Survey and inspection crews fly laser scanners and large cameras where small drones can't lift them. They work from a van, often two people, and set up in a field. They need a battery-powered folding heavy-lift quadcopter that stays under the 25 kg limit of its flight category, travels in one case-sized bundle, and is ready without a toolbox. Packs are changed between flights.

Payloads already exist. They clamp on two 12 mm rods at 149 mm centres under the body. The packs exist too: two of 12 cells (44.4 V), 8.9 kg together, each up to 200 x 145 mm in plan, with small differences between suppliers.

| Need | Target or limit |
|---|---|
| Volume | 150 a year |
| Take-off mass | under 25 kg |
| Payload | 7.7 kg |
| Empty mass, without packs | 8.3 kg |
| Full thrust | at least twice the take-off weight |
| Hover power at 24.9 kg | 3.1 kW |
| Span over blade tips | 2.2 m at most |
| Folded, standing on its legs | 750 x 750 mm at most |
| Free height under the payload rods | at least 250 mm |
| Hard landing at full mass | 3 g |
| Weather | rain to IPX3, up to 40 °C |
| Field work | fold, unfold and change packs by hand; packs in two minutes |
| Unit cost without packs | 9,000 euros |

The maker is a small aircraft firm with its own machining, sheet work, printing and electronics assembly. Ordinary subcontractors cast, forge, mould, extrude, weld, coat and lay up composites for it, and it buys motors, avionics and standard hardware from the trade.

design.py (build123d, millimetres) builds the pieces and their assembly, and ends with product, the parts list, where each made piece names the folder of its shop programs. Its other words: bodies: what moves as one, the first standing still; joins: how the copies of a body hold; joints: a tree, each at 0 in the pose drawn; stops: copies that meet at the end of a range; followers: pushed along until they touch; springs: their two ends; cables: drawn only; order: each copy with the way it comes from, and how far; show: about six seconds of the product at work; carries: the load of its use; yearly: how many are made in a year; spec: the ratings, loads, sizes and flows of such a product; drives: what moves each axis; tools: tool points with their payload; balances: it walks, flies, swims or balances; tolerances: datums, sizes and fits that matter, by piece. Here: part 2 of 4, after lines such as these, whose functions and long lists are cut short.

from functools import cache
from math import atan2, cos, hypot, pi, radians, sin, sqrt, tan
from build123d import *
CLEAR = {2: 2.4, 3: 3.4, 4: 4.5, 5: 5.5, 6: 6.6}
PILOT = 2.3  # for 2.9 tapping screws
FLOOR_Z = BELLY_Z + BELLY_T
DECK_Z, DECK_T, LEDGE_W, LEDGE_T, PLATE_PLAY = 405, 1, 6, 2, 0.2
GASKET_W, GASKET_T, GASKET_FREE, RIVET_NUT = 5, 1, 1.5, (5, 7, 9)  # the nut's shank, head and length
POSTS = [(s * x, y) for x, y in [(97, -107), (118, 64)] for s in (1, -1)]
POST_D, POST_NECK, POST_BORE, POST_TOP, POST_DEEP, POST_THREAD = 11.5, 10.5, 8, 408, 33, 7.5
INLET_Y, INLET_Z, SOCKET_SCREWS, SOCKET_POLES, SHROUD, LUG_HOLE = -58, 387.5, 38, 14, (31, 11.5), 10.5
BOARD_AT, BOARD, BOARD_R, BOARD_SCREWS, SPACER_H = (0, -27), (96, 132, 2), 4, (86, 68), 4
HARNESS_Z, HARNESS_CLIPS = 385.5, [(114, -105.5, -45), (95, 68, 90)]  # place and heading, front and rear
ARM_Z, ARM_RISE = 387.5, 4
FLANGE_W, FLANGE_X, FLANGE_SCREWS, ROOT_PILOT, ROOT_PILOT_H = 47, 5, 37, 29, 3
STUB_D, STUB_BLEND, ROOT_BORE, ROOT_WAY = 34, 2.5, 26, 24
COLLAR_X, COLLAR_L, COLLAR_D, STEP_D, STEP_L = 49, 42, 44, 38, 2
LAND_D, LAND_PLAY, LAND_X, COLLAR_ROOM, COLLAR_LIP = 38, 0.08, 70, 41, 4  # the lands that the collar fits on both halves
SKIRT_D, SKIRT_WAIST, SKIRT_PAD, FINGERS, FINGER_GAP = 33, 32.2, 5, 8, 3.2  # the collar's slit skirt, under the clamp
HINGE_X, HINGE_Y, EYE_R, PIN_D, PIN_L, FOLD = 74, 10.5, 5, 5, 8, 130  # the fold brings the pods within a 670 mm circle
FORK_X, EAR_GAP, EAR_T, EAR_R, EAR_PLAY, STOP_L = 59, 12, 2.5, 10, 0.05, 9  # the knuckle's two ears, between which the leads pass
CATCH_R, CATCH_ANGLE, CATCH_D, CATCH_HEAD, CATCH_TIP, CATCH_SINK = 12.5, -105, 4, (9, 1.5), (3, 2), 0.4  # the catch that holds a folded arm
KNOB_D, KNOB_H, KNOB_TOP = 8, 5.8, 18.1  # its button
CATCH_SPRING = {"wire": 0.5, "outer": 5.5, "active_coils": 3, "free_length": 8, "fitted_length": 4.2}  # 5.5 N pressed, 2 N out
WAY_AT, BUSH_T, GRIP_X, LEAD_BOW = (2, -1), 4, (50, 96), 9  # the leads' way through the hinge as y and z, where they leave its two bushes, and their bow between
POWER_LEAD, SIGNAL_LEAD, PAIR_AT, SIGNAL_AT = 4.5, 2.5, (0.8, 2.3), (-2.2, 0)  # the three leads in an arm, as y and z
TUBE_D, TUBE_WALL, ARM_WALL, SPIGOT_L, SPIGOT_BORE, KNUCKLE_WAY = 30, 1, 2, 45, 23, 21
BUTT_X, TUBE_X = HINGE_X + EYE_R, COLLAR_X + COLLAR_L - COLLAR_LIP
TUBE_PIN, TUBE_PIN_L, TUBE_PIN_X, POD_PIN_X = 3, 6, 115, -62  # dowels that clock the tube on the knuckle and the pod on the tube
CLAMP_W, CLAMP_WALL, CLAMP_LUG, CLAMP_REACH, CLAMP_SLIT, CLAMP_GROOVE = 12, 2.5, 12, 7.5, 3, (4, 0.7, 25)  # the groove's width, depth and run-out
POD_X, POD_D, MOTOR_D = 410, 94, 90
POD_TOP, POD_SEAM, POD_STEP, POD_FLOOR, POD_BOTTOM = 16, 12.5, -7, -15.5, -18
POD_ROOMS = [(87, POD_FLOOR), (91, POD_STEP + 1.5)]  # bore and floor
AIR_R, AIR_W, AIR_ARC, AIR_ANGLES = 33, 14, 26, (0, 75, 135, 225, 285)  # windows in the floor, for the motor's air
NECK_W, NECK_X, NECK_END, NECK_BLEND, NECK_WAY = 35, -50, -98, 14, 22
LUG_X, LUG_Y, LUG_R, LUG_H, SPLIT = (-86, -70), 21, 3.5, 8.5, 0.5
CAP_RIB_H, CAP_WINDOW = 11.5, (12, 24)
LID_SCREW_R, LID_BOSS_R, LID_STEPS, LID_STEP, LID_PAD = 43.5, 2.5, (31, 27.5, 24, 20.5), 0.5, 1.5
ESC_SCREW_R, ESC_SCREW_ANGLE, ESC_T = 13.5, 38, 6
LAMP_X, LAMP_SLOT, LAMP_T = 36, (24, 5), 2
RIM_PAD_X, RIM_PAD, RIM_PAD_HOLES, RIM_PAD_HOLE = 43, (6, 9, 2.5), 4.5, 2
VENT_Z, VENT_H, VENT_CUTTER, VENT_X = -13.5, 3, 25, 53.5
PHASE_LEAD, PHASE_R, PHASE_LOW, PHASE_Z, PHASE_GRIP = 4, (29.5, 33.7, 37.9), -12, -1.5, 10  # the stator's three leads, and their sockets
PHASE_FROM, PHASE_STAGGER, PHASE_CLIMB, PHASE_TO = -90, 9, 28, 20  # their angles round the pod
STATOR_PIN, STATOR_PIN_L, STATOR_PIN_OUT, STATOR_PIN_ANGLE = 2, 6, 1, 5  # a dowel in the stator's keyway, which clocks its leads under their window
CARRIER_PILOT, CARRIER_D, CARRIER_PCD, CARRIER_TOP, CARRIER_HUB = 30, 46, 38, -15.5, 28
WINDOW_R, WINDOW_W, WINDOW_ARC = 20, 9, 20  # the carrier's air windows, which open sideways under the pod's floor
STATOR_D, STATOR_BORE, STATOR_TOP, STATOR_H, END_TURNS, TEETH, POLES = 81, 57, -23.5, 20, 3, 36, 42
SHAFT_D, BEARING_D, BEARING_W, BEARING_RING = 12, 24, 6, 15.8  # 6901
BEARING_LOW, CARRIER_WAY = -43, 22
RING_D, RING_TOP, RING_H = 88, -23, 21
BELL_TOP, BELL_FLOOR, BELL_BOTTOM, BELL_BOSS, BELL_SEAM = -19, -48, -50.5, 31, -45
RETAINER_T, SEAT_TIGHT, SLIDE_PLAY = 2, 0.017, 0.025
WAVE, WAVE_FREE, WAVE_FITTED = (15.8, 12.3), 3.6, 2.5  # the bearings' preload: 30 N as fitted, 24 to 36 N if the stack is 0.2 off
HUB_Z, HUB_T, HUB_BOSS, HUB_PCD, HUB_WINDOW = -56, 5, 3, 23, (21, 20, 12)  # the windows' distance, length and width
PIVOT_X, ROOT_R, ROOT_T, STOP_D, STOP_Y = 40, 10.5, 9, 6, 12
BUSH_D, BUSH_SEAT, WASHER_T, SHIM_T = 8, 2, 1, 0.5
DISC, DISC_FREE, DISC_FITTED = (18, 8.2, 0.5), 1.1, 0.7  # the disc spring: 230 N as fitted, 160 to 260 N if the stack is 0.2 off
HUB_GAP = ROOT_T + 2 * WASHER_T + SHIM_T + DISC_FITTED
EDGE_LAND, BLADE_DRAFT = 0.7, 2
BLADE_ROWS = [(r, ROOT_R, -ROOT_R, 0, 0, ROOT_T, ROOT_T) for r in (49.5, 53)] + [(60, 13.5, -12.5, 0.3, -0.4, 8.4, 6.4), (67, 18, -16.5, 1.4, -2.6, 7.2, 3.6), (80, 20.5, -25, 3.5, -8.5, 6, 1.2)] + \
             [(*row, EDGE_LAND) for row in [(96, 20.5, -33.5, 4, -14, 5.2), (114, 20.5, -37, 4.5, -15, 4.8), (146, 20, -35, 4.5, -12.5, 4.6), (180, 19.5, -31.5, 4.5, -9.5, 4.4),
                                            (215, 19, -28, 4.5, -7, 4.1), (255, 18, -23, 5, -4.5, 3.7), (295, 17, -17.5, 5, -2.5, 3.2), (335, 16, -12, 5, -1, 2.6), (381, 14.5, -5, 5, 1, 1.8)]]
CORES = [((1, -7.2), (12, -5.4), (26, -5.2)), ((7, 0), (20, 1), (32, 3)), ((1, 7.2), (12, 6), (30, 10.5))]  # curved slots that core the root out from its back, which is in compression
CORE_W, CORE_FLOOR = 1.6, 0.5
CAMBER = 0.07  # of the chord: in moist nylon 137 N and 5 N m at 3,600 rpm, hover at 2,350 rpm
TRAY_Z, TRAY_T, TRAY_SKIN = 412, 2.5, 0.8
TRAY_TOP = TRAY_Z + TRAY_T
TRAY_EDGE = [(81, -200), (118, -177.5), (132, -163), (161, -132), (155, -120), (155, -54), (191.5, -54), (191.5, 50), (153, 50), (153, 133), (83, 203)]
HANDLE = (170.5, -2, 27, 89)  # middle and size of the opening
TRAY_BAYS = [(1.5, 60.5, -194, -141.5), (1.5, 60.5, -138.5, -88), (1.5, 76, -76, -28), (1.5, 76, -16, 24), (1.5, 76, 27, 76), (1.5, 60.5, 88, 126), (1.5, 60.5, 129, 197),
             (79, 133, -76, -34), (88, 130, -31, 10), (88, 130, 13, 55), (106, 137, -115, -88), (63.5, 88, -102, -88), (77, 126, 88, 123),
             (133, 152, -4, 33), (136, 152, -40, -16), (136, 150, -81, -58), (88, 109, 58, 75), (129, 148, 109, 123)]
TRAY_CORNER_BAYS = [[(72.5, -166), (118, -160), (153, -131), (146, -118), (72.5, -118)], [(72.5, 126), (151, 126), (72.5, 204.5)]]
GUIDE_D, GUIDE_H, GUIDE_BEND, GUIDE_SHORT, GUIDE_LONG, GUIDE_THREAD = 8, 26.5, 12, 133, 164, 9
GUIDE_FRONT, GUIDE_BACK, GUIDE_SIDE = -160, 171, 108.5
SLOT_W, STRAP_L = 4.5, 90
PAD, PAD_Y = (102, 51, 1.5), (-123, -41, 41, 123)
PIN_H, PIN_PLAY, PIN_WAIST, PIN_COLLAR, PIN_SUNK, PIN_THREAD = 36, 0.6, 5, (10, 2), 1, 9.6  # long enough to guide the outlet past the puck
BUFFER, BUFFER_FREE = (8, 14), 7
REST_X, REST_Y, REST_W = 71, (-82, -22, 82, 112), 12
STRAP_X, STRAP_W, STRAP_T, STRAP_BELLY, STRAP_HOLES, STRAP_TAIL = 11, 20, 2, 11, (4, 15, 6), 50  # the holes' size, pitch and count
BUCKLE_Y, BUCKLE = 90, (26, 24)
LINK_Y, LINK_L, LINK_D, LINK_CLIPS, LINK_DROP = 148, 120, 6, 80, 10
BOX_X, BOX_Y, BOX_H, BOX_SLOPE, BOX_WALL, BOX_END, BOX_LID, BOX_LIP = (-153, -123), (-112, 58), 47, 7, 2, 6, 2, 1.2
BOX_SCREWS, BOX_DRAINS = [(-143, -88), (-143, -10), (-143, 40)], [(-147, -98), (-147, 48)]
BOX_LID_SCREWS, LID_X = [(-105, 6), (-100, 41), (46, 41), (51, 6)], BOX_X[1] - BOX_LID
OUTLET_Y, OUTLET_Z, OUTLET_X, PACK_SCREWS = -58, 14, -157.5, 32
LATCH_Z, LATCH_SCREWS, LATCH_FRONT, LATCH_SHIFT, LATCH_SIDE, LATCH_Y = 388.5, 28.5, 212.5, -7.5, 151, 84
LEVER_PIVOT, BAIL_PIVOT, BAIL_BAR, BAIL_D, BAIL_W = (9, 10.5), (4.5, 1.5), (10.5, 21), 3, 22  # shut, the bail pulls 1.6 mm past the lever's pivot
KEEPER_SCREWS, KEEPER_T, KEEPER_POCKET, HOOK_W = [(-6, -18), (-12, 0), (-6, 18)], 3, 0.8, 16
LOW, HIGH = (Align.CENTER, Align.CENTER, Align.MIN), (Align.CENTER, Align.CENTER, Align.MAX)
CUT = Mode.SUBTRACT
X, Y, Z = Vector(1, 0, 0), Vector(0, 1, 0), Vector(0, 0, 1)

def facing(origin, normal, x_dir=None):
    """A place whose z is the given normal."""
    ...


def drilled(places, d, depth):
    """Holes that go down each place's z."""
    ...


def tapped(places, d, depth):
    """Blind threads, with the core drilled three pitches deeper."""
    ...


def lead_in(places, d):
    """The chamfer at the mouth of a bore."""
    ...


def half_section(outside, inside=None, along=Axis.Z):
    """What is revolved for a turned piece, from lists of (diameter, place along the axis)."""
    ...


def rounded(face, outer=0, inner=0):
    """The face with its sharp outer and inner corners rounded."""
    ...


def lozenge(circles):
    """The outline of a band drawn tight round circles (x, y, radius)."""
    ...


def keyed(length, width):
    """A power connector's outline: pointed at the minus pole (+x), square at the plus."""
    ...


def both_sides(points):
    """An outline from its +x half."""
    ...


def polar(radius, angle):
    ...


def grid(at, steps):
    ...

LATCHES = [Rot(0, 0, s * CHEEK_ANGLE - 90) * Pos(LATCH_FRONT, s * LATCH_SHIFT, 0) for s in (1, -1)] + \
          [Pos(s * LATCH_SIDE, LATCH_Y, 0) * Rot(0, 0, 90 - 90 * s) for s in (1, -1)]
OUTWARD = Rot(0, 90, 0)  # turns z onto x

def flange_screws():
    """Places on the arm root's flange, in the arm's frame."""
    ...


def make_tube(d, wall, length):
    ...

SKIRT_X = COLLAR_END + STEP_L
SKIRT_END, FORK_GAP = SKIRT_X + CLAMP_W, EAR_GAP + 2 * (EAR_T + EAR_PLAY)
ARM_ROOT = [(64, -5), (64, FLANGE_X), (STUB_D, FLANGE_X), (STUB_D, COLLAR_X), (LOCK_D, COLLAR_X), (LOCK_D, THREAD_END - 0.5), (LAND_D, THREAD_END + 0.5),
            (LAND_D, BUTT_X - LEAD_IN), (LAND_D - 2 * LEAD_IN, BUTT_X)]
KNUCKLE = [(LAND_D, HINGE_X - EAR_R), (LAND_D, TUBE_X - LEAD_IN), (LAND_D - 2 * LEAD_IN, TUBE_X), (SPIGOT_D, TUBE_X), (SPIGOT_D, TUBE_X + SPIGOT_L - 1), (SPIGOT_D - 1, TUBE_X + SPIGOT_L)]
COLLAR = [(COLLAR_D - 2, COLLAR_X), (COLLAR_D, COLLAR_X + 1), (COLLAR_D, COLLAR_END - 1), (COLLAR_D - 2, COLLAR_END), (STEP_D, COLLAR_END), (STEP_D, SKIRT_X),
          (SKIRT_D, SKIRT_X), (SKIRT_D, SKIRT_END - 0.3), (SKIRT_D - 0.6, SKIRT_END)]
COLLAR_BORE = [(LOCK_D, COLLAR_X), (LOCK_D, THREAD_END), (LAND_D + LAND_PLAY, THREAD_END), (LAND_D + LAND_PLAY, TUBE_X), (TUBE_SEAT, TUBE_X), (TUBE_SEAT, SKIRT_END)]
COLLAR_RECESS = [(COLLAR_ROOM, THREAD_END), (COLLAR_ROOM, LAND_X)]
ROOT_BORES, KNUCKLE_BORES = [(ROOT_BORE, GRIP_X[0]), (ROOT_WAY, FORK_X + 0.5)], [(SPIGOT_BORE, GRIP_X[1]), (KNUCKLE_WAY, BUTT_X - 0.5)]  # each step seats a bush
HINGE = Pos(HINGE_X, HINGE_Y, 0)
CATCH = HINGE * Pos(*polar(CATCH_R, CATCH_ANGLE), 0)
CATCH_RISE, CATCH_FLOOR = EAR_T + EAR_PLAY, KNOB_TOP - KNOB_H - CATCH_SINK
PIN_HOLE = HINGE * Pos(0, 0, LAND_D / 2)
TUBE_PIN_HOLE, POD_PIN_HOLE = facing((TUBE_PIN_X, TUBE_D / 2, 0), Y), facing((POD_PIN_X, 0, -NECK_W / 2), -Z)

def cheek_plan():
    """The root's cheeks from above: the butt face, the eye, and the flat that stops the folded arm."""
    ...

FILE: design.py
def make_arm_root():
    """Flange, stub, lock thread and fork. The flange's back is cut at the arm's rise."""
    wall, cheeks = Plane(Rot(0, ARM_RISE, 0) * OUTWARD), cheek_plan()
    with BuildPart() as root:
        revolve(half_section(ARM_ROOT, along=Axis.X), Axis.X)
        fillet([e for e in edges().filter_by(GeomType.CIRCLE) if abs(e.radius - STUB_D / 2) < 0.01 and e.arc_center.X < COLLAR_X - 1], STUB_BLEND)
        with BuildSketch(Plane.YZ):
            RectangleRounded(FLANGE_W, FLANGE_W, 5)
        extrude(amount=100, both=True, mode=Mode.INTERSECT)
        extrude(cheeks, FLANGE_W, both=True, mode=Mode.INTERSECT)
        with Locations((FORK_X, 0, 0)):
            Box(LAND_D, 2 * LAND_D, FORK_GAP, align=(Align.MIN, Align.CENTER, Align.CENTER), mode=CUT)
        split(bisect_by=wall, keep=Keep.TOP)
        with Locations(wall):
            Cylinder(ROOT_PILOT / 2 - 0.05, ROOT_PILOT_H, align=HIGH)
        for d, end in ROOT_BORES:
            drilled([Pos(end, 0, 0) * OUTWARD], d, end + 10)
        drilled([CATCH * Pos(0, 0, LAND_D / 2)], CATCH_D + 0.1, LAND_D / 2)
        drilled([CATCH * Pos(0, 0, LAND_D / 2)], KNOB_D + 0.1, LAND_D / 2 - CATCH_FLOOR)
        drilled(flange_screws(), CLEAR[4], 10)
        drilled([PIN_HOLE], PIN_D + 0.03, LAND_D)
    return root.part


def make_lock_collar():
    """Rides on the tube, and screws on to the root. Hard anodising and a PTFE film keep its thread from galling."""
    with BuildPart() as collar:
        revolve(half_section(COLLAR, COLLAR_BORE, Axis.X), Axis.X)
        revolve(half_section(COLLAR_RECESS, along=Axis.X), Axis.X, mode=CUT)
        with BuildSketch(Plane.YZ.offset(SKIRT_X)):  # the waist, so that the clamp presses on the fingers' tips
            Circle(SKIRT_D / 2)
            Circle(SKIRT_WAIST / 2, mode=CUT)
        extrude(amount=CLAMP_W - SKIRT_PAD, mode=CUT)
        with BuildSketch(Plane.YZ.offset(SKIRT_X)):
            with PolarLocations(SKIRT_D / 2, FINGERS, start_angle=180 / FINGERS):
                Rectangle(8, FINGER_GAP)
        extrude(amount=CLAMP_W, mode=CUT)
    return collar.part


def make_arm_knuckle():
    """Butt face, two ears, and the spigot that the tube is bonded on. The catch's head rides under the upper ear's rim, and rises into its notch."""
    with BuildSketch(Plane.XY.offset(EAR_GAP / 2)) as ear:
        with Locations(HINGE):
            Circle(EAR_R)
            Rectangle(EYE_R, 2 * EAR_R, align=(Align.MIN, Align.CENTER))
            with Locations(polar(CATCH_R, CATCH_ANGLE - FOLD)):
                Circle(CATCH_HEAD[0] / 2 + 0.1, mode=CUT)
    with BuildPart() as knuckle:
        with Locations((BUTT_X, 0, 0)):
            Box(100, 2 * LAND_D, 2 * LAND_D, align=(Align.MIN, Align.CENTER, Align.CENTER))
        extrude(ear.sketch, EAR_T, dir=Z)
        mirror(about=Plane.XY)
        revolve(half_section(KNUCKLE, along=Axis.X), Axis.X, mode=Mode.INTERSECT)
        for d, end in KNUCKLE_BORES:
            drilled([Pos(TUBE_X + SPIGOT_L, 0, 0) * OUTWARD], d, TUBE_X + SPIGOT_L - end)
        drilled([PIN_HOLE], PIN_D + 0.1, LAND_D)
        drilled([TUBE_PIN_HOLE], TUBE_PIN + 0.03, TUBE_PIN_L)
    return knuckle.part


HEAD_TOP, STEM_TOP = EAR_GAP / 2, KNOB_TOP - CATCH_TIP[1]
STOW_CATCH = [(CATCH_HEAD[0] - 1, HEAD_TOP - CATCH_HEAD[1]), (CATCH_HEAD[0], HEAD_TOP - CATCH_HEAD[1] + 0.5), (CATCH_HEAD[0], HEAD_TOP), (CATCH_D, HEAD_TOP), (CATCH_D, STEM_TOP),
              (CATCH_TIP[0], STEM_TOP), (CATCH_TIP[0], KNOB_TOP - 0.3), (CATCH_TIP[0] - 0.6, KNOB_TOP)]
KNOB = [(KNOB_D - 0.6, KNOB_TOP - KNOB_H), (KNOB_D, KNOB_TOP - KNOB_H + 0.3), (KNOB_D, KNOB_TOP - 0.4), (KNOB_D - 0.8, KNOB_TOP)]
KNOB_BORES = [(CATCH_SPRING["outer"] + 0.3, KNOB_H - CATCH_TIP[1]), (CATCH_TIP[0] - 0.03, KNOB_H)]


def make_stow_catch():
    """Slides in the root's upper cheek. When the arm is folded, its head springs up into the ear's notch, and against the cheek."""
    with BuildPart() as catch:
        revolve(half_section(STOW_CATCH))
    return catch.part


def make_catch_button():
    """Pressed on the catch, over its spring. It stands 2 mm proud of a folded arm's root, where a thumb presses it flush; with the arm open, the collar covers it."""
    with BuildPart() as button:
        revolve(half_section(KNOB))
        for bore in KNOB_BORES:
            drilled([facing((0, 0, KNOB_TOP - KNOB_H), -Z)], *bore)
    return button.part


def make_catch_spring():
    return make_tube(CATCH_SPRING["outer"], CATCH_SPRING["wire"], CATCH_SPRING["fitted_length"])


def make_bush(d, at=(0, 0)):
    """A rubber plug for a hole of that size, tight on the three leads."""
    with BuildPart() as bush:
        with BuildSketch():
            Circle(d / 2 + 0.3)
            with Locations(at):
                add(lozenge([(PAIR_AT[0], s * PAIR_AT[1], POWER_LEAD / 2) for s in (1, -1)] + [(*SIGNAL_AT, SIGNAL_LEAD / 2)]), mode=CUT)
        extrude(amount=BUSH_T)
    return bush.part


def make_root_bush():
    """Holds the leads before the hinge, and keeps rain out of the body."""
    return make_bush(ROOT_BORE, WAY_AT)


def make_knuckle_bush():
    """Holds the leads behind the hinge."""
    return make_bush(SPIGOT_BORE, WAY_AT)


def make_cable_bush():
    """Shuts the tube's outer end, and keeps the leads off its edge."""
    return make_bush(TUBE_D - 2 * ARM_WALL)


ARM_TUBE_L = POD_X + NECK_X - TUBE_X
TUBE_AT = facing((TUBE_X, 0, 0), X, Y)
TUBE_HOLES = [TUBE_AT.inverse() * hole for hole in (TUBE_PIN_HOLE, Pos(POD_X, 0, (NECK_W - TUBE_D) / 2) * POD_PIN_HOLE)]


def make_arm_tube():
    """Stock carbon tube, cut to length; both dowel holes are reamed in one jig, which sets the rotor's axis. Its stiffness keeps the arm's bending modes above hover speed."""
    with BuildPart() as tube:
        add(make_tube(TUBE_D, ARM_WALL, ARM_TUBE_L))
        drilled(TUBE_HOLES, TUBE_PIN + 0.03, 2 * ARM_WALL)
    return tube.part


# ---------------------------------------------------------------- motor pod

LID_SCREWS = [polar(LID_SCREW_R, 45 + 90 * k) for k in range(4)]
ESC_SCREWS = [polar(ESC_SCREW_R, a + s * ESC_SCREW_ANGLE) for a in (0, 180) for s in (1, -1)]
LID_SPARES = [(ESC_SCREW_R, 0), (-ESC_SCREW_R, 0)]
CARRIER_SCREWS = [polar(CARRIER_PCD / 2, 45 + 90 * k) for k in range(4)]
HUB_SCREWS = [polar(HUB_PCD / 2, 45 + 90 * k) for k in range(4)]
LUGS = [(x, s * LUG_Y) for x in LUG_X for s in (1, -1)]
ESC_Z = POD_SEAM - LID_PAD


def pod_plan(d):
    """The pod's round, blended into its neck."""
    with BuildSketch() as plan:
        Circle(d / 2)
        Rectangle(-NECK_END, NECK_W, align=(Align.MAX, Align.CENTER))
    return rounded(plan.face(), inner=NECK_BLEND)


def pod_room(bore):
    """The inside of the pod, with the bosses for the lid's screws."""
    with BuildSketch() as room:
        Circle(bore / 2)
        with PolarLocations(LID_SCREW_R + 1, 4, start_angle=45):
            Circle(LID_BOSS_R + 1, mode=CUT)
    return rounded(room.face(), 6.2)


def neck_plan():
    """The tube clamp from above, with its four lugs."""
    with BuildSketch() as plan:
        with Locations((NECK_END, 0)):
            Rectangle(NECK_X - NECK_END, NECK_W, align=(Align.MIN, Align.CENTER))
        with Locations(*[(x, 0) for x in LUG_X]):
            SlotCenterToCenter(2 * LUG_Y, 2 * LUG_R, rotation=90)
    return rounded(plan.face(), inner=3.2)


def neck_section(side):
    """The upper (1) or lower (-1) half of the tube clamp, seen along the arm. A rib runs along each side of the upper one."""
    lugs = 2 * (LUG_Y + LUG_R + 3), 2 * LUG_H
    with BuildSketch() as section:
        Circle(NECK_W / 2 - (0.5 if side > 0 else 0))
        Rectangle(*((NECK_W, 2 * CAP_RIB_H) if side > 0 else lugs))
    with BuildSketch(Plane.YZ.offset(NECK_END)) as half:
        add(rounded(section.face(), inner=4.2 if side > 0 else 6.2))
        Rectangle(*lugs)
        Circle(TUBE_D / 2, mode=CUT)
        with Locations((0, side * SPLIT)):
            Rectangle(80, 40, align=(Align.CENTER, Align.MAX if side > 0 else Align.MIN), mode=CUT)
    return half.sketch


def make_pod_housing():
    """A vented cup for the potted speed controller, with the lower half of the tube clamp; the motor hangs under its floor."""
    with BuildSketch(Plane.YZ.offset(NECK_END)) as round_the_neck:
        Rectangle(80, 60)
    with BuildPart() as housing:
        extrude(Pos(0, 0, POD_BOTTOM) * pod_plan(MOTOR_D), POD_STEP - POD_BOTTOM, dir=Z)
        extrude(Pos(0, 0, POD_STEP) * pod_plan(POD_D), POD_SEAM - POD_STEP, dir=Z)
        extrude(Pos(0, 0, POD_BOTTOM) * neck_plan(), -POD_BOTTOM, dir=Z)
        extrude(round_the_neck.sketch - neck_section(-1), NECK_X - NECK_END, dir=X, mode=CUT)
        for bore, floor in POD_ROOMS:
            extrude(Pos(0, 0, floor) * pod_room(bore), POD_SEAM - floor, dir=Z, mode=CUT)
        drilled([Pos(NECK_X, 0, 0) * Rot(0, -90, 0)], NECK_WAY, 10)
        drilled([Pos(0, 0, POD_FLOOR)], CARRIER_PILOT, 5)
        lead_in([facing((0, 0, POD_BOTTOM), -Z)], CARRIER_PILOT)
        drilled([Pos(x, y, POD_FLOOR) for x, y in CARRIER_SCREWS], CLEAR[4], 5)
        with BuildSketch(Plane.XY.offset(POD_FLOOR)):
            for a in AIR_ANGLES:
                SlotArc(CenterArc((0, 0), AIR_R, a - AIR_ARC / 2, AIR_ARC, mode=Mode.PRIVATE), AIR_W)
        extrude(amount=-5, mode=CUT)
        drilled([POD_PIN_HOLE], TUBE_PIN - 0.02, TUBE_PIN_L)
        drilled([Pos(x, y, 0) for x, y in LUGS], CLEAR[3], 12)
        tapped([Pos(x, y, POD_SEAM) for x, y in LID_SCREWS], 2, 6)
        drilled([Pos(VENT_X, 0, VENT_Z + VENT_H)], VENT_CUTTER, VENT_H)
    return housing.part


def make_pod_cap():
    """The upper half of the tube clamp, with a window that shows the tube."""
    with BuildPart() as cap:
        extrude(neck_section(1), NECK_X - NECK_END - 0.3, dir=X)
        extrude(neck_plan(), NECK_W, dir=Z, mode=Mode.INTERSECT)
        with BuildSketch():
            with Locations((sum(LUG_X) / 2, 0)):
                RectangleRounded(*CAP_WINDOW, 3.2)
        extrude(amount=NECK_W, mode=CUT)
        drilled([Pos(x, y, 12) for x, y in LUGS], 3, 12)
    return cap.part


def make_pod_lid():
    """The controller's heat sink: stepped rings round two lobed screw bosses, and the lamp's window."""
    pilot = LID_SCREW_R - LID_BOSS_R - 0.1
    with BuildPart() as lid:
        extrude(Pos(0, 0, POD_SEAM) * pod_plan(POD_D), POD_TOP - POD_SEAM, dir=Z)
        split(bisect_by=Plane.YZ.offset(NECK_X), keep=Keep.TOP)
        with BuildSketch(Plane.XY.offset(POD_TOP)):  # the neck lies a step below the round
            Circle(POD_D)
            Circle(POD_D / 2 - 0.5, mode=CUT)
        extrude(amount=-LID_STEP, mode=CUT)
        for k, r in enumerate(LID_STEPS):
            drilled([Pos(0, 0, POD_TOP)], 2 * r, (k + 1) * LID_STEP)
        with BuildSketch(Plane.XY.offset(POD_SEAM)):
            for a in (0, 180):
                SlotArc(CenterArc((0, 0), ESC_SCREW_R, a - ESC_SCREW_ANGLE - 4, 2 * ESC_SCREW_ANGLE + 8, mode=Mode.PRIVATE), 7)
                with Locations(*[polar(ESC_SCREW_R - 3, a + s * ESC_SCREW_ANGLE / 2) for s in (1, -1)]):
                    Circle(1.7, mode=CUT)
        extrude(amount=POD_TOP - POD_SEAM, dir=Z)
        with BuildSketch(Plane.XY.offset(POD_TOP)):  # a raised pad at the rim
            with Locations((RIM_PAD_X, 0)):
                RectangleRounded(*RIM_PAD[:2], 1.5)
                with GridLocations(0, RIM_PAD_HOLES, 1, 2):
                    Circle(RIM_PAD_HOLE / 2, mode=CUT)
        extrude(amount=RIM_PAD[2])
        with BuildSketch(Plane.XY.offset(POD_SEAM)):  # pilot ring and the controller's seat
            Circle(pilot)
            Circle(pilot - 1.2, mode=CUT)
            Circle(18)
        extrude(amount=-LID_PAD)
        with BuildSketch(Plane.XY.offset(POD_SEAM)):
            SlotArc(CenterArc((0, 0), pilot - 8.2, 38, 284, mode=Mode.PRIVATE), 13)
        extrude(amount=LID_PAD, mode=CUT)
        for grow, depth in ((0, LAMP_T), (-2, POD_TOP - POD_SEAM)):
            with BuildSketch(Plane.XY.offset(POD_TOP)):
                with Locations((LAMP_X, 0)):
                    SlotOverall(LAMP_SLOT[0] + grow * 2, LAMP_SLOT[1] + grow * 0.75, rotation=90)
            extrude(amount=-depth, mode=CUT)
        drilled([Pos(x, y, POD_TOP) for x, y in ESC_SCREWS + LID_SPARES], 3, 6)
        drilled([Pos(x, y, POD_TOP) for x, y in LID_SCREWS], CLEAR[2], 4)
        drilled([Pos(x, y, POD_TOP) for x, y in LID_SCREWS], 4.2, 2)
    return lid.part


def make_lamp_window():
    """Smoked, so that it looks black until the lamp lights."""
    with BuildPart() as window:
        with BuildSketch():
            SlotOverall(LAMP_SLOT[0] - 0.3, LAMP_SLOT[1] - 0.3, rotation=90)
        extrude(amount=LAMP_T)
    return window.part


RIM_LOW, WEB_LOW = STATOR_TOP - 0.7 * STATOR_H, STATOR_TOP - 1
CARRIER = [(CARRIER_HUB - 1, BEARING_LOW), (CARRIER_HUB, BEARING_LOW + 0.5), (CARRIER_HUB, RIM_LOW), (STATOR_BORE - 1.05, RIM_LOW), (STATOR_BORE - 0.05, RIM_LOW + 0.5),
           (STATOR_BORE - 0.05, STATOR_TOP), (STATOR_BORE + 2.5, STATOR_TOP), (STATOR_BORE + 2.5, STATOR_TOP + 1.5), (CARRIER_D, STATOR_TOP + 1.5), (CARRIER_D, POD_BOTTOM),
           (CARRIER_PILOT - 0.05, POD_BOTTOM), (CARRIER_PILOT - 0.05, CARRIER_TOP - 0.5), (CARRIER_PILOT - 1.05, CARRIER_TOP)]
SEAT_D = BEARING_D - SEAT_TIGHT
CARRIER_BORE = [(SEAT_D + 0.6, BEARING_LOW), (SEAT_D, BEARING_LOW + 0.3), (SEAT_D, BEARING_LOW + BEARING_W), (CARRIER_WAY, BEARING_LOW + BEARING_W),
                (CARRIER_WAY, CARRIER_TOP - BEARING_W), (SEAT_D, CARRIER_TOP - BEARING_W), (SEAT_D, CARRIER_TOP - 0.3), (SEAT_D + 0.6, CARRIER_TOP)]
STATOR_KEY = Rot(0, 0, STATOR_PIN_ANGLE) * facing((STATOR_BORE / 2 + STATOR_PIN_OUT, 0, STATOR_TOP - 4), X)

def make_stator_carrier():
    """Holds both bearings, and the stator on its rim."""
    with BuildPart() as carrier:
        revolve(half_section(CARRIER, CARRIER_BORE))
        with BuildSketch(Plane.XY.offset(RIM_LOW)):
            Circle(STATOR_BORE / 2 - 1.5)
            Circle(CARRIER_HUB / 2, mode=CUT)
        extrude(amount=WEB_LOW - RIM_LOW, mode=CUT)
        drilled([Pos(x, y, POD_BOTTOM) for x, y in CARRIER_SCREWS], 4, 12)
        with BuildSketch(Plane.XY.offset(POD_BOTTOM)):
            for k in range(4):
                SlotArc(CenterArc((0, 0), WINDOW_R, 90 * k - WINDOW_ARC / 2, WINDOW_ARC, mode=Mode.PRIVATE), WINDOW_W)
        extrude(amount=POD_BOTTOM - WEB_LOW, dir=-Z, mode=CUT)
        drilled([STATOR_KEY], STATOR_PIN - 0.02, STATOR_PIN_L)
    return carrier.part


BELL = [(BELL_BOSS - 1, HUB_Z), (BELL_BOSS, HUB_Z + 0.5), (BELL_BOSS, BELL_BOTTOM), (MOTOR_D - 2, BELL_BOTTOM), (MOTOR_D, BELL_BOTTOM + 1), (MOTOR_D, BELL_TOP)]
BELL_BORE = [(SHAFT_D, HUB_Z), (SHAFT_D, BELL_FLOOR), (RING_D - 2, BELL_FLOOR), (RING_D - 2, RING_TOP - RING_H), (RING_D + 0.05, RING_TOP - RING_H),
             (RING_D + 0.05, BELL_TOP - 0.3), (RING_D + 0.65, BELL_TOP)]
SEAM = (0.8, 0.4)  # width and depth of the line round the bell
BELL_DRAIN_D = 2
BELL_DRAINS = [facing((s * MOTOR_D / 2, 0, BELL_FLOOR + 1.5), s * X) for s in (1, -1)]


def make_bell():
    """The motor's turning shell, with cooling windows and drain holes."""
    with BuildPart() as bell:
        revolve(half_section(BELL, BELL_BORE))
        with BuildSketch(Plane.XY.offset(BELL_SEAM)):
            Circle(MOTOR_D / 2)
            Circle(MOTOR_D / 2 - SEAM[1], mode=CUT)
        extrude(amount=SEAM[0], mode=CUT)
        with BuildSketch(Plane.XY.offset(BELL_BOTTOM)):
            for k in range(6):
                SlotArc(CenterArc((0, 0), 30.5, 60 * k - 5, 10, mode=Mode.PRIVATE), 21)
        extrude(amount=BELL_FLOOR - BELL_BOTTOM, dir=Z, mode=CUT)
        drilled([Pos(x, y, BELL_FLOOR) for x, y in HUB_SCREWS], 3, BELL_FLOOR - HUB_Z)
        drilled(BELL_DRAINS, BELL_DRAIN_D, 3)
    return bell.part


SHAFT_TOP, SHAFT_LOW, SHAFT_THREAD, SHAFT_HOLLOW = CARRIER_TOP + WAVE_FITTED, HUB_Z - HUB_T + 1, 9.5, (9, 33)
SHAFT = [(SHAFT_D - 1.05, SHAFT_LOW), (SHAFT_D - 0.05, SHAFT_LOW + 0.5), (SHAFT_D - 0.05, HUB_Z), (SHAFT_D + 0.05, HUB_Z + 0.3), (SHAFT_D + 0.05, BELL_FLOOR), (BEARING_RING - 0.8, BELL_FLOOR),
         (BEARING_RING - 0.8, BEARING_LOW), (SHAFT_D, BEARING_LOW), (SHAFT_D, BEARING_LOW + BEARING_W), (SHAFT_D - SLIDE_PLAY, BEARING_LOW + BEARING_W + 1),
         (SHAFT_D - SLIDE_PLAY, SHAFT_TOP - 0.5), (SHAFT_D - 1, SHAFT_TOP)]


def make_motor_shaft():
    """Pressed into the bell; its collar takes the thrust, and its nose centres the propeller. The retainer seats on its end,
    and the upper bearing slides on in retaining compound, which cures while the wave spring sets the preload."""
    with BuildPart() as shaft:
        revolve(half_section(SHAFT))
        tapped([Pos(0, 0, SHAFT_TOP)], 4, SHAFT_THREAD)
        drilled([Pos(0, 0, SHAFT_LOW) * Rot(180, 0, 0)], *SHAFT_HOLLOW)
    return shaft.part


def ring(d, bore, high):
    """Outline of a turned ring with broken edges."""
    return [(d - 0.4, 0), (d, 0.2), (d, high - 0.2), (d - 0.4, high)], [(bore, 0), (bore, high)]


RETAINER = ring(BEARING_RING - 0.8, CLEAR[4], RETAINER_T)
BLADE_BUSH = ring(BUSH_D - 0.03, 5.2, HUB_GAP + 2 * BUSH_SEAT)
BOARD_SPACER = ring(6.5, CLEAR[3], SPACER_H)


def make_ring(outline):
    with BuildPart() as piece:
        revolve(half_section(*outline))
    return piece.part


def make_shaft_retainer():
    return make_ring(RETAINER)


def make_blade_bush():
    """The blade's pin: seated in both hub plates, so that it works in double shear, and clamped solid by the screw."""
    return make_ring(BLADE_BUSH)


def make_board_spacer():
    return make_ring(BOARD_SPACER)


# ---------------------------------------------------------------- folding propeller

STOPS = grid((0, 0), (2 * (PIVOT_X - ROOT_R) - STOP_D, 2 * STOP_Y))


def hub_plan():
    with BuildSketch() as plan:
        add(lozenge([(0, 0, 17), (PIVOT_X, 0, ROOT_R), (-PIVOT_X, 0, ROOT_R)] + [(x, y, STOP_D / 2 + 1) for x, y in STOPS]))
        with GridLocations(2 * HUB_WINDOW[0], 0, 2, 1):
            SlotOverall(*HUB_WINDOW[1:], rotation=90, mode=CUT)
    return plan.face()


def make_hub_plate():
    """Lies against the bell, centred on the shaft; the pivot screws go into it. Its z = 0 is the top."""
    plan = hub_plan()
    with BuildPart() as plate:
        extrude(plan, HUB_T, dir=-Z)
        with GridLocations(2 * PIVOT_X, 0, 2, 1):
            Cylinder(6, HUB_BOSS, align=LOW)
        drilled([Pos()], SHAFT_D, HUB_T)
        lead_in([Pos()], SHAFT_D)
        drilled([Pos(x, y, 0) for x, y in HUB_SCREWS], CLEAR[3], HUB_T)
        drilled([Pos(s * PIVOT_X, 0, HUB_BOSS) for s in (1, -1)], 5, HUB_T + HUB_BOSS)
        drilled([facing((s * PIVOT_X, 0, -HUB_T), -Z) for s in (1, -1)], BUSH_D, BUSH_SEAT)
    return plate.part


def make_hub_yoke():
    """The lower plate, with posts for the hub screws and the blades' stops. Its z = 0 is the underside."""
    plan, pivots = hub_plan(), [Pos(s * PIVOT_X, 0, HUB_T) for s in (1, -1)]
    with BuildPart() as yoke:
        extrude(plan, HUB_T, dir=Z)
        with BuildSketch(Plane.XY.offset(HUB_T)):
            with Locations(*HUB_SCREWS, *STOPS):
                Circle(STOP_D / 2)
        extrude(amount=HUB_GAP)
        drilled([Pos(0, 0, HUB_T)], 15, HUB_T)
        drilled([Pos(x, y, HUB_T + HUB_GAP) for x, y in HUB_SCREWS], CLEAR[3], HUB_T + HUB_GAP)
        drilled(pivots, CLEAR[5], HUB_T)
        drilled(pivots, BUSH_D, BUSH_SEAT)
    return yoke.part


def make_blade_washer():
    with BuildPart() as washer:
        with BuildSketch():
            Circle(ROOT_R - 1.5)
            Circle(BUSH_D / 2 + 0.1, mode=CUT)
        extrude(amount=WASHER_T)
    return washer.part


def blade_stations(count=34):
    """The rows at close steps, on a curve through the given ones that doesn't overshoot them."""
    rates = [[(v - u) / (b[0] - a[0]) for u, v in zip(a, b)] for a, b in zip(BLADE_ROWS, BLADE_ROWS[1:])]
    slopes = [rates[0], *([2 * p * q / (p + q) if p * q > 0 else 0 for p, q in zip(a, b)] for a, b in zip(rates, rates[1:])), rates[-1]]
    first, last, rows = BLADE_ROWS[0][0], BLADE_ROWS[-1][0], []
    for i in range(count):
        r = first + (last - first) * (0.2 * i / (count - 1) + 0.8 * (i / (count - 1)) ** 2)
        k = max(j for j in range(len(rates)) if BLADE_ROWS[j][0] <= r)
        h = BLADE_ROWS[k + 1][0] - BLADE_ROWS[k][0]
        t = (r - BLADE_ROWS[k][0]) / h
        rows.append([(1 + 2 * t) * (1 - t) ** 2 * a + t * (1 - t) ** 2 * h * p + t * t * (3 - 2 * t) * b + t * t * (t - 1) * h * q
                     for a, b, p, q in zip(BLADE_ROWS[k], BLADE_ROWS[k + 1], slopes[k], slopes[k + 1])])
    return rows


def blade_curve(row, skin, hand):
    """A section's back (skin 1), face (-1) or mean line (0), from the leading edge to the trailing edge."""
    r, lead, trail, lead_z, trail_z, thick, land = row
    camber, draft = CAMBER * (lead - trail) * sin(pi / 2 * min(max((r - 54) / 38, 0), 1)) ** 2, abs(skin) * land / 2 * tan(radians(BLADE_DRAFT))
    points = []
    for k in range(11):
        u = 0.06 * k / 10 + 0.94 * (k / 10) ** 2
        swell = 2.6 * (k / 10) * (1 - (k / 10) ** 2)
        z = lead_z + (trail_z - lead_z) * u + 4 * camber * u * (1 - u) + skin * (land + (thick - land) * swell) / 2
        points.append(Vector(r - PIVOT_X, hand * (lead - draft + (trail - lead + 2 * draft) * u), z))
    return Edge.make_spline(points, parameters=list(range(11)))


def blade_skin(row, skin, hand):
    """The edges of a section that one half of the mould forms, from the leading edge to the trailing edge."""
    side, mean = blade_curve(row, skin, hand), blade_curve(row, 0, hand)
    return [Edge.make_line(mean @ 0, side @ 0), side, Edge.make_line(side @ 1, mean @ 1)]


def make_blade_root():
    """The eye that the hub grips, drafted both ways from its middle."""
    with BuildPart() as root:
        with BuildSketch():
            Circle(ROOT_R)
            Rectangle(2 * ROOT_R, 2 * ROOT_R, align=(Align.MIN, Align.CENTER))
        extrude(amount=ROOT_T / 2, taper=BLADE_DRAFT)
        mirror(about=Plane.XY)
        split(bisect_by=Plane.YZ.offset(BLADE_ROWS[0][0] - PIVOT_X), keep=Keep.BOTTOM)
        drilled([Pos(0, 0, ROOT_T / 2)], BUSH_D + 0.1, ROOT_T)
    return root.part


def blade_cores(hand):
    """What the mould's upper half takes out of the root."""
    with BuildPart() as cores:
        with BuildSketch(Plane.XY.offset(CORE_FLOOR)):
            for points in CORES:
                SlotArc(Edge.make_three_point_arc(*[(x, hand * y) for x, y in points]), CORE_W)
        extrude(amount=ROOT_T, dir=Z, taper=-1)
        fillet(edges().group_by(Axis.Z)[0], CORE_W / 4)
    return cores.part


def make_blade(hand=1):
    """Turns anticlockwise seen from above (hand 1) or clockwise (-1). The pivot is the origin."""
    sections = [Wire(blade_skin(row, 1, hand) + blade_skin(row, -1, hand)) for row in blade_stations()]
    cores = blade_cores(hand)
    with BuildPart() as blade:
        add(make_blade_root())
        add(Solid.make_loft(sections))
        add(cores, mode=CUT)
    return blade.part


def make_blade_clockwise():
    return make_blade(-1)


# ---------------------------------------------------------------- battery tray

GUIDES_SHORT = [Pos(0, y, 0) for y in (GUIDE_FRONT, GUIDE_BACK)]
GUIDES_LONG = [Pos()] + [Pos(s * GUIDE_SIDE, 0, 0) * Rot(0, 0, 90) for s in (1, -1)]
KEEPER_HOLES = [tuple((latch * Pos(x, y, 0)).position)[:2] for latch in LATCHES for x, y in KEEPER_SCREWS]


def make_tray():
    """With a handle on each side, slots for the guides and for webbing, and drains under the power box."""
    radii = [12, 12, 12, 6, 12, 9, 20, 20, 9, 12, 14]
    bays = [[(x0, y0), (x1, y0), (x1, y1), (x0, y1)] for x0, x1, y0, y1 in TRAY_BAYS] + TRAY_CORNER_BAYS
    with BuildPart() as tray:
        with BuildSketch():
            corners = both_sides(TRAY_EDGE)
            Polygon(*corners, align=None)
            for corner, r in zip(corners, radii + radii[::-1]):
                fillet(vertices().sort_by_distance(corner)[0], r)
            with GridLocations(0, GUIDE_LONG, 1, 2):
                SlotOverall(STRAP_L, SLOT_W, mode=CUT)
            for s in (1, -1):
                with Locations((s * HANDLE[0], HANDLE[1])):
                    RectangleRounded(*HANDLE[2:], 12.5, mode=CUT)
                for x, y, length in ((GUIDE_SHORT / 2, -135, 58), (GUIDE_SHORT / 2, 160, 65), (GUIDE_LONG / 2, 18, 92)):
                    with Locations((s * x, y)):
                        SlotOverall(length, SLOT_W, rotation=90, mode=CUT)
                with Locations((s * 101, GUIDE_LONG / 2), (s * 101, -GUIDE_LONG / 2)):
                    SlotOverall(46, SLOT_W, mode=CUT)
                with Locations((s * 82.5, -144)):
                    Circle(2.5, mode=CUT)
            with Locations(*POSTS):
                Circle(CLEAR[4] / 2, mode=CUT)
            with Locations(*KEEPER_HOLES, *BOX_SCREWS, *BOX_DRAINS):
                Circle(CLEAR[3] / 2, mode=CUT)
        extrude(amount=TRAY_T)
        with BuildSketch():
            for bay in bays:
                add(rounded(Face(Wire.make_polygon(bay)), 6.2))
            mirror(about=Plane.YZ)
        extrude(amount=TRAY_T - TRAY_SKIN, mode=CUT)
        drilled([facing((x, y, 0), -Z) for x, y in POSTS], PIN_COLLAR[0] + 0.05, PIN_SUNK)
    return tray.part


def make_guide(span):
    """A bent rod that keeps the packs in place; both ends are tapped."""
    with BuildPart() as guide:
        with BuildLine(Plane.XZ):
            FilletPolyline((-span / 2, 0), (-span / 2, GUIDE_H), (span / 2, GUIDE_H), (span / 2, 0), radius=GUIDE_BEND)
        with BuildSketch():
            with Locations((-span / 2, 0)):
                Circle(GUIDE_D / 2)
        sweep()
        tapped([facing((s * span / 2, 0, 0), -Z) for s in (1, -1)], 4, GUIDE_THREAD)
    return guide.part


def make_short_guide():
    return make_guide(GUIDE_SHORT)


def make_long_guide():
    return make_guide(GUIDE_LONG)


def make_battery_pad():
    with BuildPart() as pad:
        with BuildSketch():
            RectangleRounded(*PAD[:2], 3)
        extrude(amount=PAD[2])
    return pad.part


PIN_FIT = POST_BORE - PIN_PLAY
TRAY_PIN = [(PIN_FIT - 4, -PIN_H), (PIN_FIT - 0.6, 3 - PIN_H), (PIN_FIT - 0.6, 4 - PIN_H), (PIN_WAIST, 7 - PIN_H), (PIN_WAIST, -11), (PIN_FIT, -8.5),
            (PIN_FIT, PIN_SUNK - PIN_COLLAR[1]), (PIN_COLLAR[0], PIN_SUNK - PIN_COLLAR[1]), (PIN_COLLAR[0], PIN_SUNK)]


def make_tray_pin():
    """Its collar is located in the tray, and its waist lets the tray tilt as it is lifted. Its z = 0 is the tray's underside."""
    with BuildPart() as pin:
        revolve(half_section(TRAY_PIN))
        tapped([Pos(0, 0, PIN_SUNK)], 4, PIN_THREAD)
    return pin.part


def make_tray_buffer():
    """Stands on the edge of a latch's pad, under the keeper. The latch squeezes it by 1 mm, which draws the bail with 55 N and takes up its tolerance."""
    with BuildPart() as buffer:
        with BuildSketch():
            RectangleRounded(*BUFFER, 1)
        extrude(amount=BUFFER_FREE)
    return buffer.part


def make_tray_rest():
    """Carries the packs' weight from a solid rib of the tray to the deck. At full thrust the tray sags 1 mm, and it stays clear of frame and hatch to 4 g."""
    with BuildPart() as rest:
        with BuildSketch():
            RectangleRounded(REST_W, REST_W, 3)
        extrude(amount=TRAY_Z - DECK_Z - DECK_T)
    return rest.part


def make_latch_keeper():
    """Lies on the tray, and reaches over its edge with a hook for the bail. A shallow pocket lies on each side of its rib."""
    seat = LATCH_Z + BAIL_BAR[1] - BAIL_D / 2 - TRAY_TOP
    groove = (BAIL_BAR[0] - 2, BAIL_BAR[0] + 2)
    with BuildPart() as keeper:
        extrude(lozenge([(x, y, 4) for x, y in KEEPER_SCREWS] + [(groove[0] - 3, s * (HOOK_W / 2 - 3), 3) for s in (1, -1)]), KEEPER_T, dir=Z)
        for s in (1, -1):
            extrude(Pos(0, 0, KEEPER_T) * lozenge([(-6.5, s * 3.5, 2), (3.5, s * 3.5, 2), (-1.5, s * 11, 2), (-6.5, s * 11.5, 2)]), KEEPER_POCKET, dir=-Z, mode=CUT)
        with BuildSketch(Plane.XZ):
            Polygon((4.5, 0), (4.5, seat - 3), (groove[1] + 2, seat - 3), (groove[1] + 2, seat + 2.5), (groove[1], seat + 2.5), (groove[1], seat), (groove[0], seat), (groove[0], 0), align=None)
        extrude(amount=HOOK_W / 2 - 3, both=True)
        drilled([Pos(x, y, KEEPER_T) for x, y in KEEPER_SCREWS], CLEAR[3], KEEPER_T)
    return keeper.part


def box_side(inset=0, end=0):
    """The power box seen from the side, as y and z."""
    (y0, y1), lean = BOX_Y, BOX_SLOPE / BOX_H
    low, high = inset, BOX_H - inset
    return rounded(Face(Wire.make_polygon([(y0 + end + lean * low, low), (y1 - end - lean * low, low), (y1 - end - lean * high, high), (y0 + end + lean * high, high)])), 2)


def pack_sockets():
    """Places on the box's sloping ends: z out of the wall, x up it."""
    return [facing(((BOX_X[0] + LID_X) / 2, y - s * BOX_SLOPE / 2, BOX_H / 2), (0, s * BOX_H, BOX_SLOPE), (0, -s * BOX_SLOPE, BOX_H)) for y, s in zip(BOX_Y, (-1, 1))]


def make_power_box():
    """Joins the two packs' sockets to the outlet. Its z = 0 is the tray's top. Paint seals its pores, its lid lies in a rebate under the roof, and two holes drain its floor.
    Lid, sockets and outlet are bedded on neutral silicone, and every solder cup has a sleeve of adhesive heat-shrink."""
    outlet = facing((OUTLET_X, OUTLET_Y, OUTLET_Z), -X, Y)
    with BuildPart() as box:
        extrude(Plane.YZ.offset(BOX_X[0]) * box_side(), BOX_X[1] - BOX_X[0], dir=X)
        with BuildSketch(Plane.YZ.offset(BOX_X[0])):
            with Locations((OUTLET_Y, 15.5)):
                RectangleRounded(54, 29, 2)
        extrude(amount=OUTLET_X - BOX_X[0])
        extrude(Plane.YZ.offset(BOX_X[0] + BOX_WALL) * box_side(BOX_WALL, BOX_END), BOX_X[1] - BOX_X[0], dir=X, mode=CUT)
        with BuildSketch(Plane.YZ.offset(LID_X)):  # the rim that the lid is bedded on
            add(box_side())
            add(box_side(BOX_LIP + 3, BOX_END), mode=CUT)
        extrude(amount=-BOX_WALL)
        with BuildSketch(Plane.YZ.offset(LID_X)):
            with Locations(*BOX_LID_SCREWS):
                Circle(4)
        extrude(amount=BOX_X[0] - LID_X + 1)
        extrude(Plane.YZ.offset(LID_X) * box_side(BOX_LIP, BOX_LIP), BOX_LID, dir=X, mode=CUT)
        with Locations(*[(x, y, 1) for x, y in BOX_SCREWS]):
            Cylinder(3.5, 7, align=LOW)
        drilled([facing((x, y, 0), -Z) for x, y in BOX_SCREWS], PILOT, 8)
        drilled([facing((x, y, 0), -Z) for x, y in BOX_DRAINS], CLEAR[3], BOX_WALL)
        drilled([facing((LID_X, y, z), X) for y, z in BOX_LID_SCREWS], PILOT, 8.5)
        drilled([outlet * Pos(s * SOCKET_POLES / 2, 0, 0) for s in (1, -1)], 9, 8)
        drilled([outlet * Pos(s * SOCKET_SCREWS / 2, 0, 0) for s in (1, -1)], PILOT, 8)
        for place in pack_sockets():
            with BuildSketch(Plane(place)):
                RectangleRounded(22.5, 11.5, 2)
            extrude(amount=-BOX_END - 1, mode=CUT)
            drilled([place * Pos(s * PACK_SCREWS / 2, 0, 0) for s in (1, -1)], PILOT, 9)
    return box.part


def make_box_lid():
    with BuildPart() as lid:
        with BuildSketch():
            add(box_side(BOX_LIP + 0.3, BOX_LIP + 0.3))
            with Locations(*BOX_LID_SCREWS):
                Circle(CLEAR[3] / 2, mode=CUT)
        extrude(amount=BOX_LID, dir=Z)
    return lid.part


# ---------------------------------------------------------------- bought parts

SCREW_HEADS = {"ISO4762": {2: (3.8, 2, 1.5), 3: (5.5, 3, 2.5), 4: (7, 4, 3)},  # across, high, key
               "ISO7380": {3: (5.7, 1.65, 2), 4: (7.6, 2.2, 2.5), 5: (9.5, 2.75, 3)},
               "TAPPING": {2.9: (5.5, 2.4, 2)}}


def make_screw(standard, d, length):
    across, high, key = SCREW_HEADS[standard][d]
    tip = [(0.6, -length), (d, 2.3 - length)] if standard == "TAPPING" else [(0.77 * d, -length), (d, 0.12 * d - length)]
    head = {"ISO4762": [(1, 0.9), (0.9, 1)], "ISO7380": [(1, 0.15), (0.85, 0.55), (0.5, 1)], "TAPPING": [(1, 0.55), (0.66, 1)]}[standard]
    with BuildPart() as screw:
        revolve(half_section(tip + [(d, 0), (across, 0)] + [(across * w, high * h) for w, h in head]))
        with BuildSketch(Plane.XY.offset(high)):
            RegularPolygon(key / 2, 6, major_radius=False)
        extrude(amount=-0.55 * high, mode=CUT)
    return screw.part


def make_nut(d, across, high):
    with BuildPart() as nut:
        with BuildSketch():
            RegularPolygon(across / 2, 6, major_radius=False)
            Circle(d / 2, mode=CUT)
        extrude(amount=high)
    return nut.part


def make_lock_nut():
    with BuildPart() as nut:
        add(make_nut(3, 5.5, 2.4))
        revolve(half_section([(5.2, 2.4), (5.2, 3.6), (4.4, 4)], [(3, 2.4), (3, 4)]))
    return nut.part


def make_dowel(d, length):
    with BuildPart() as pin:
        revolve(half_section([(0.8 * d, 0), (d, 0.1 * d), (d, length - 0.1 * d), (0.8 * d, length)]))
    return pin.part


def make_washer(d, bore, high):
    with BuildPart() as washer:
        Cylinder(d / 2, high, align=LOW)
        Cylinder(bore / 2, high, align=LOW, mode=CUT)
    return washer.part


def make_disc_spring():
    """As it is fitted."""
    d, bore, thick = DISC
    with BuildPart() as spring:
        revolve(half_section([(d, 0), (d, thick)], [(bore, DISC_FITTED - thick), (bore, DISC_FITTED)]))
    return spring.part


def make_rivet_nut():
    """Closed at its end. Its z = 0 lies on the deck; the bulge under the deck is left out"""
    shank, head, long = RIVET_NUT
    with BuildPart() as nut:
        revolve(half_section([(shank - 1, -long), (shank, 0.5 - long), (shank, 0), (head, 0), (head, GASKET_T)]))
        drilled([Pos(0, 0, GASKET_T)], 3, long - 1)
    return nut.part


def make_bearing_ring(d, bore):
    """A ring of a sealed 6901; balls and seals are left out"""
    return make_tube(d, (d - bore) / 2, BEARING_W)


def stator_plan():
    with BuildSketch() as plan:
        Circle(STATOR_D / 2)
        Circle(STATOR_BORE / 2, mode=CUT)
        with PolarLocations(STATOR_BORE / 2, 1, start_angle=STATOR_PIN_ANGLE):
            Rectangle(2 * STATOR_PIN_OUT + 0.4, STATOR_PIN + 0.1, mode=CUT)
        with PolarLocations(0, TEETH):
            Polygon((31, -1.4), (39.3, -2.1), (39.3, -0.7), (41, -0.7), (41, 0.7), (39.3, 0.7), (39.3, 2.1), (31, 1.4), align=None, mode=CUT)
    return plan.sketch


def make_stator():
    """Laminated core with 36 slots and a keyway. Its z = 0 is the stack's top."""
    with BuildPart() as stator:
        extrude(stator_plan(), STATOR_H, dir=-Z)
    return stator.part


def make_winding():
    """The coils, one round each tooth."""
    with BuildPart() as winding:
        with BuildSketch(Plane.XY.offset(END_TURNS)):
            Circle(39.1)
            Circle(31.2, mode=CUT)
        extrude(amount=-STATOR_H - 2 * END_TURNS)
        extrude(stator_plan(), STATOR_H, dir=-Z, mode=CUT)
    return winding.part


def make_magnet_ring():
    """Back iron with 42 magnets. Its z = 0 is the top."""
    with BuildPart() as magnets:
        with BuildSketch():
            Circle(RING_D / 2)
            Circle(STATOR_D / 2 + 0.4, mode=CUT)
            with PolarLocations(STATOR_D / 2 + 1, POLES):
                Rectangle(2.2, 1.2, mode=CUT)
        extrude(amount=-RING_H)
    return magnets.part


def make_speed_controller():
    """Potted board under a heat plate, with its capacitors, lamp, and bullet sockets for supply, throttle and the three phases. Its z = 0 lies against the lid."""
    sockets = [Rot(0, 0, PHASE_TO) * facing((r, 0, PHASE_Z - ESC_Z), -Y) for r in PHASE_R]
    with BuildPart() as esc:
        Cylinder(28, 2, align=HIGH)
        with Locations((0, 0, -2)):
            Cylinder(38, ESC_T - 2, align=HIGH)
        with Locations(*[facing((0, s * 25, -ESC_T - 6), X) for s in (1, -1)]):
            Cylinder(6.3, 30)
        with Locations((-20, 0, -ESC_T)):
            Box(5, 20, 11, align=HIGH)
        with Locations(Rot(0, 0, PHASE_TO) * Pos(PHASE_R[1], 0, -ESC_T)):
            Box(14, PHASE_GRIP + 2, 10, align=(Align.CENTER, Align.MIN, Align.MAX))
        drilled(sockets, 3.5, PHASE_GRIP)
        with Locations((LAMP_X - 1.5, 0, -2)):
            Box(3, 12, 1.2, align=LOW)
        drilled([Pos(x, y, 0) for x, y in ESC_SCREWS], CLEAR[3], ESC_T)
    return esc.part


def socket_flange():
    """What inlet and outlet share. Its z = 0 lies on the panel, with the solder cups behind."""
    with BuildPart() as flange:
        with BuildSketch():
            SlotOverall(SOCKET_SCREWS + 8, 14.5)
            with GridLocations(SOCKET_SCREWS, 0, 2, 1):
                Circle(CLEAR[3] / 2, mode=CUT)
        extrude(amount=3)
        with GridLocations(SOCKET_POLES, 0, 2, 1):
            Cylinder(4.2, 10, align=HIGH)
    return flange.part


def make_power_inlet():
    """The aircraft's inlet: pins in a keyed shroud. It is bedded on sealant."""
    with BuildPart() as socket:
        add(socket_flange())
        extrude(Pos(0, 0, 3) * keyed(*SHROUD), 10, dir=Z)
        extrude(Pos(0, 0, 3) * keyed(SHROUD[0] - 2.5, SHROUD[1] - 2.5), 10, dir=Z, mode=CUT)
        with GridLocations(SOCKET_POLES, 0, 2, 1):
            Cylinder(2.5, 11, align=LOW)
    return socket.part


def make_power_outlet():
    """The tray's outlet, which is live: its sleeves lie 4 mm deep in a keyed nose."""
    with BuildPart() as socket:
        add(socket_flange())
        extrude(Pos(0, 0, 3) * keyed(*SHROUD), 10, dir=Z)
        extrude(Pos(0, 0, 12) * keyed(SHROUD[0] - 2.5, SHROUD[1] - 2.5), 1, dir=Z, mode=CUT)
        for d, depth in ((5.6, 4), (5, 12)):
            drilled([Pos(s * SOCKET_POLES / 2, 0, 13) for s in (1, -1)], d, depth)
    return socket.part


def make_link_lead():
    """Lies along z. Both plugs point their key toward +x, so the conductor there joins minus to minus, and a plain U fits both sockets."""
    with BuildPart() as link:
        with GridLocations(SOCKET_POLES, 0, 2, 1):
            Cylinder(LINK_D / 2, LINK_L)
        sleeves, pins = Pos(0, 0, LINK_L / 2), Rot(180, 0, 0) * Pos(0, 0, LINK_L / 2)
        extrude(sleeves * keyed(*SHROUD), 16, dir=Z)
        extrude(sleeves * keyed(SHROUD[0] - 2.8, SHROUD[1] - 2.8), 25, dir=Z)
        drilled([sleeves * Pos(s * SOCKET_POLES / 2, 0, 25) for s in (1, -1)], 5, 9)
        extrude(pins * keyed(SHROUD[0] + 2.8, SHROUD[1] + 2.8), 22, dir=-Z)
        extrude(pins * Pos(0, 0, 15) * keyed(SHROUD[0] + 0.3, SHROUD[1] + 0.3), 7, dir=-Z, mode=CUT)
        with Locations(*[pins * Pos(s * SOCKET_POLES / 2, 0, 15) for s in (1, -1)]):
            Cylinder(2.5, 10, align=LOW)
    return link.part


def make_lead_clip():
    """Its z is along the lead; its y = 0 sticks to the tray."""
    with BuildPart() as clip:
        with BuildSketch():
            Rectangle(SOCKET_POLES + LINK_D + 3, LINK_DROP + 1.5, align=(Align.CENTER, Align.MAX))
            with Locations((SOCKET_POLES / 2, -LINK_DROP), (-SOCKET_POLES / 2, -LINK_DROP)):
                Circle(LINK_D / 2, mode=CUT)
            with Locations((0, -1.5)):
                Rectangle(SOCKET_POLES - LINK_D - 3, LINK_DROP, align=(Align.CENTER, Align.MAX), mode=CUT)
        extrude(amount=5, both=True)
    return clip.part


def strap_run(gap):
    """A layer of the strap that lies so far off the guides, seen from the side as y and z."""
    outline = lambda grow: lozenge([(0, 0, GUIDE_D / 2 + grow), (GUIDE_BACK, GUIDE_D / 2 - STRAP_BELLY, STRAP_BELLY + grow)])
    return outline(gap + STRAP_T) - outline(gap)


def make_battery_strap():
    """A loop round the two cross guides of a bay; both its runs are drawn tight over the pack. With the bay empty, its tail curls under it. Its origin is on the front guide's axis."""
    (hole, pitch, count), buckle = STRAP_HOLES, strap_buckle()
    with BuildSketch(Plane.YZ) as side:
        add(strap_run(STRAP_T + 0.3))
        Rectangle(2 * STRAP_TAIL, 4 * STRAP_BELLY, mode=CUT)
        Rectangle(2 * BUCKLE_Y - BUCKLE[1], 2 * STRAP_BELLY, align=(Align.CENTER, Align.MIN), mode=CUT)
        add(strap_run(0))
        with Locations((BUCKLE_Y, GUIDE_D / 2 + STRAP_T)):
            Rectangle(BUCKLE[1], STRAP_T)
    with BuildPart() as strap:
        extrude(side.sketch, STRAP_W / 2, both=True)
        drilled([Pos(0, BUCKLE_Y + (k - 1) * pitch, STRAP_BELLY) for k in range(count)], hole, 4 * STRAP_BELLY)
        add(buckle)
    return strap.part

def strap_buckle():
    """A frame on the strap's end, with a bar across its middle."""
    with BuildPart() as buckle:
        with BuildSketch(Plane.XY.offset(GUIDE_D / 2 - 1.5)):
            with Locations((0, BUCKLE_Y)):
                RectangleRounded(*BUCKLE, 3)
                RectangleRounded(STRAP_W + 1, BUCKLE[1] - 8, 1, mode=CUT)
                Rectangle(STRAP_W + 1, STRAP_HOLES[0] + 1)
        extrude(amount=2 * STRAP_T + 3.3)
    return buckle.part


def make_pack_socket():
    """Its mouth is round at one end, so that a pack plugs in one way only. Packs have sleeves, so it has pins; they lie 5 mm deep, with a wall between them."""
    with BuildPart() as socket:
        with BuildSketch():
            SlotOverall(PACK_SCREWS + 7, 16)
        extrude(amount=1.5)
        with BuildSketch():
            RectangleRounded(22, 11, 2)
        extrude(amount=-14)
        with BuildSketch(Plane.XY.offset(1.5)):
            SlotOverall(19.5, 8.5)
            Rectangle(19.5 / 2, 8.5, align=(Align.MIN, Align.CENTER))
            Rectangle(1.5, 8.5, mode=CUT)
        extrude(amount=-14, mode=CUT)
        with Locations((5.5, 0, -3.5), (-5.5, 0, -3.5)):
            Cylinder(2.5, 15, align=HIGH)
        drilled([Pos(s * PACK_SCREWS / 2, 0, 1.5) for s in (1, -1)], CLEAR[3], 1.5)
    return socket.part


def make_cable_clamp():
    """A nylon ring on a stalk, with a self-adhesive foot; the leads run along x."""
    high = HARNESS_Z - FLOOR_Z
    with BuildPart() as clamp:
        Cylinder(6, 1.5, align=LOW)
        Cylinder(2, high, align=LOW)
        with Locations(Pos(0, 0, high) * OUTWARD):
            Cylinder(6.5, 4)
            Cylinder(5, 5, mode=CUT)
    return clamp.part


def make_panel_part(head, high, thread, deep):
    """A button or round socket that screws into the wall."""
    with BuildPart() as piece:
        revolve(half_section([(thread, -deep), (thread, 0), (head, 0), (head, high - 1), (head - 2, high)]))
        drilled([Pos(0, 0, high)], head - 4.5, 0.6)
    return piece.part


def make_antenna():
    """Rod antenna on a bulkhead elbow. Its x points out of the wall."""
    knee, tip = Vector(27, 0, -19), Vector(59, 0, -125)
    with BuildPart() as antenna:
        revolve(half_section([(6, -10), (6, 0), (20, 0), (20, 3), (12, 12), (6, 14)], along=Axis.X), Axis.X)
        with Locations(facing((8, 0, 0), knee - Vector(8, 0, 0))):
            Cylinder(4, (knee - Vector(8, 0, 0)).length, align=LOW)
        with Locations(knee):
            Sphere(5.2)
        revolve(facing(knee, tip - knee) * half_section([(7, 0), (7, 6), (10, 8), (9.5, 45), (3, (tip - knee).length)]), Axis(knee, tip - knee))
    return antenna.part
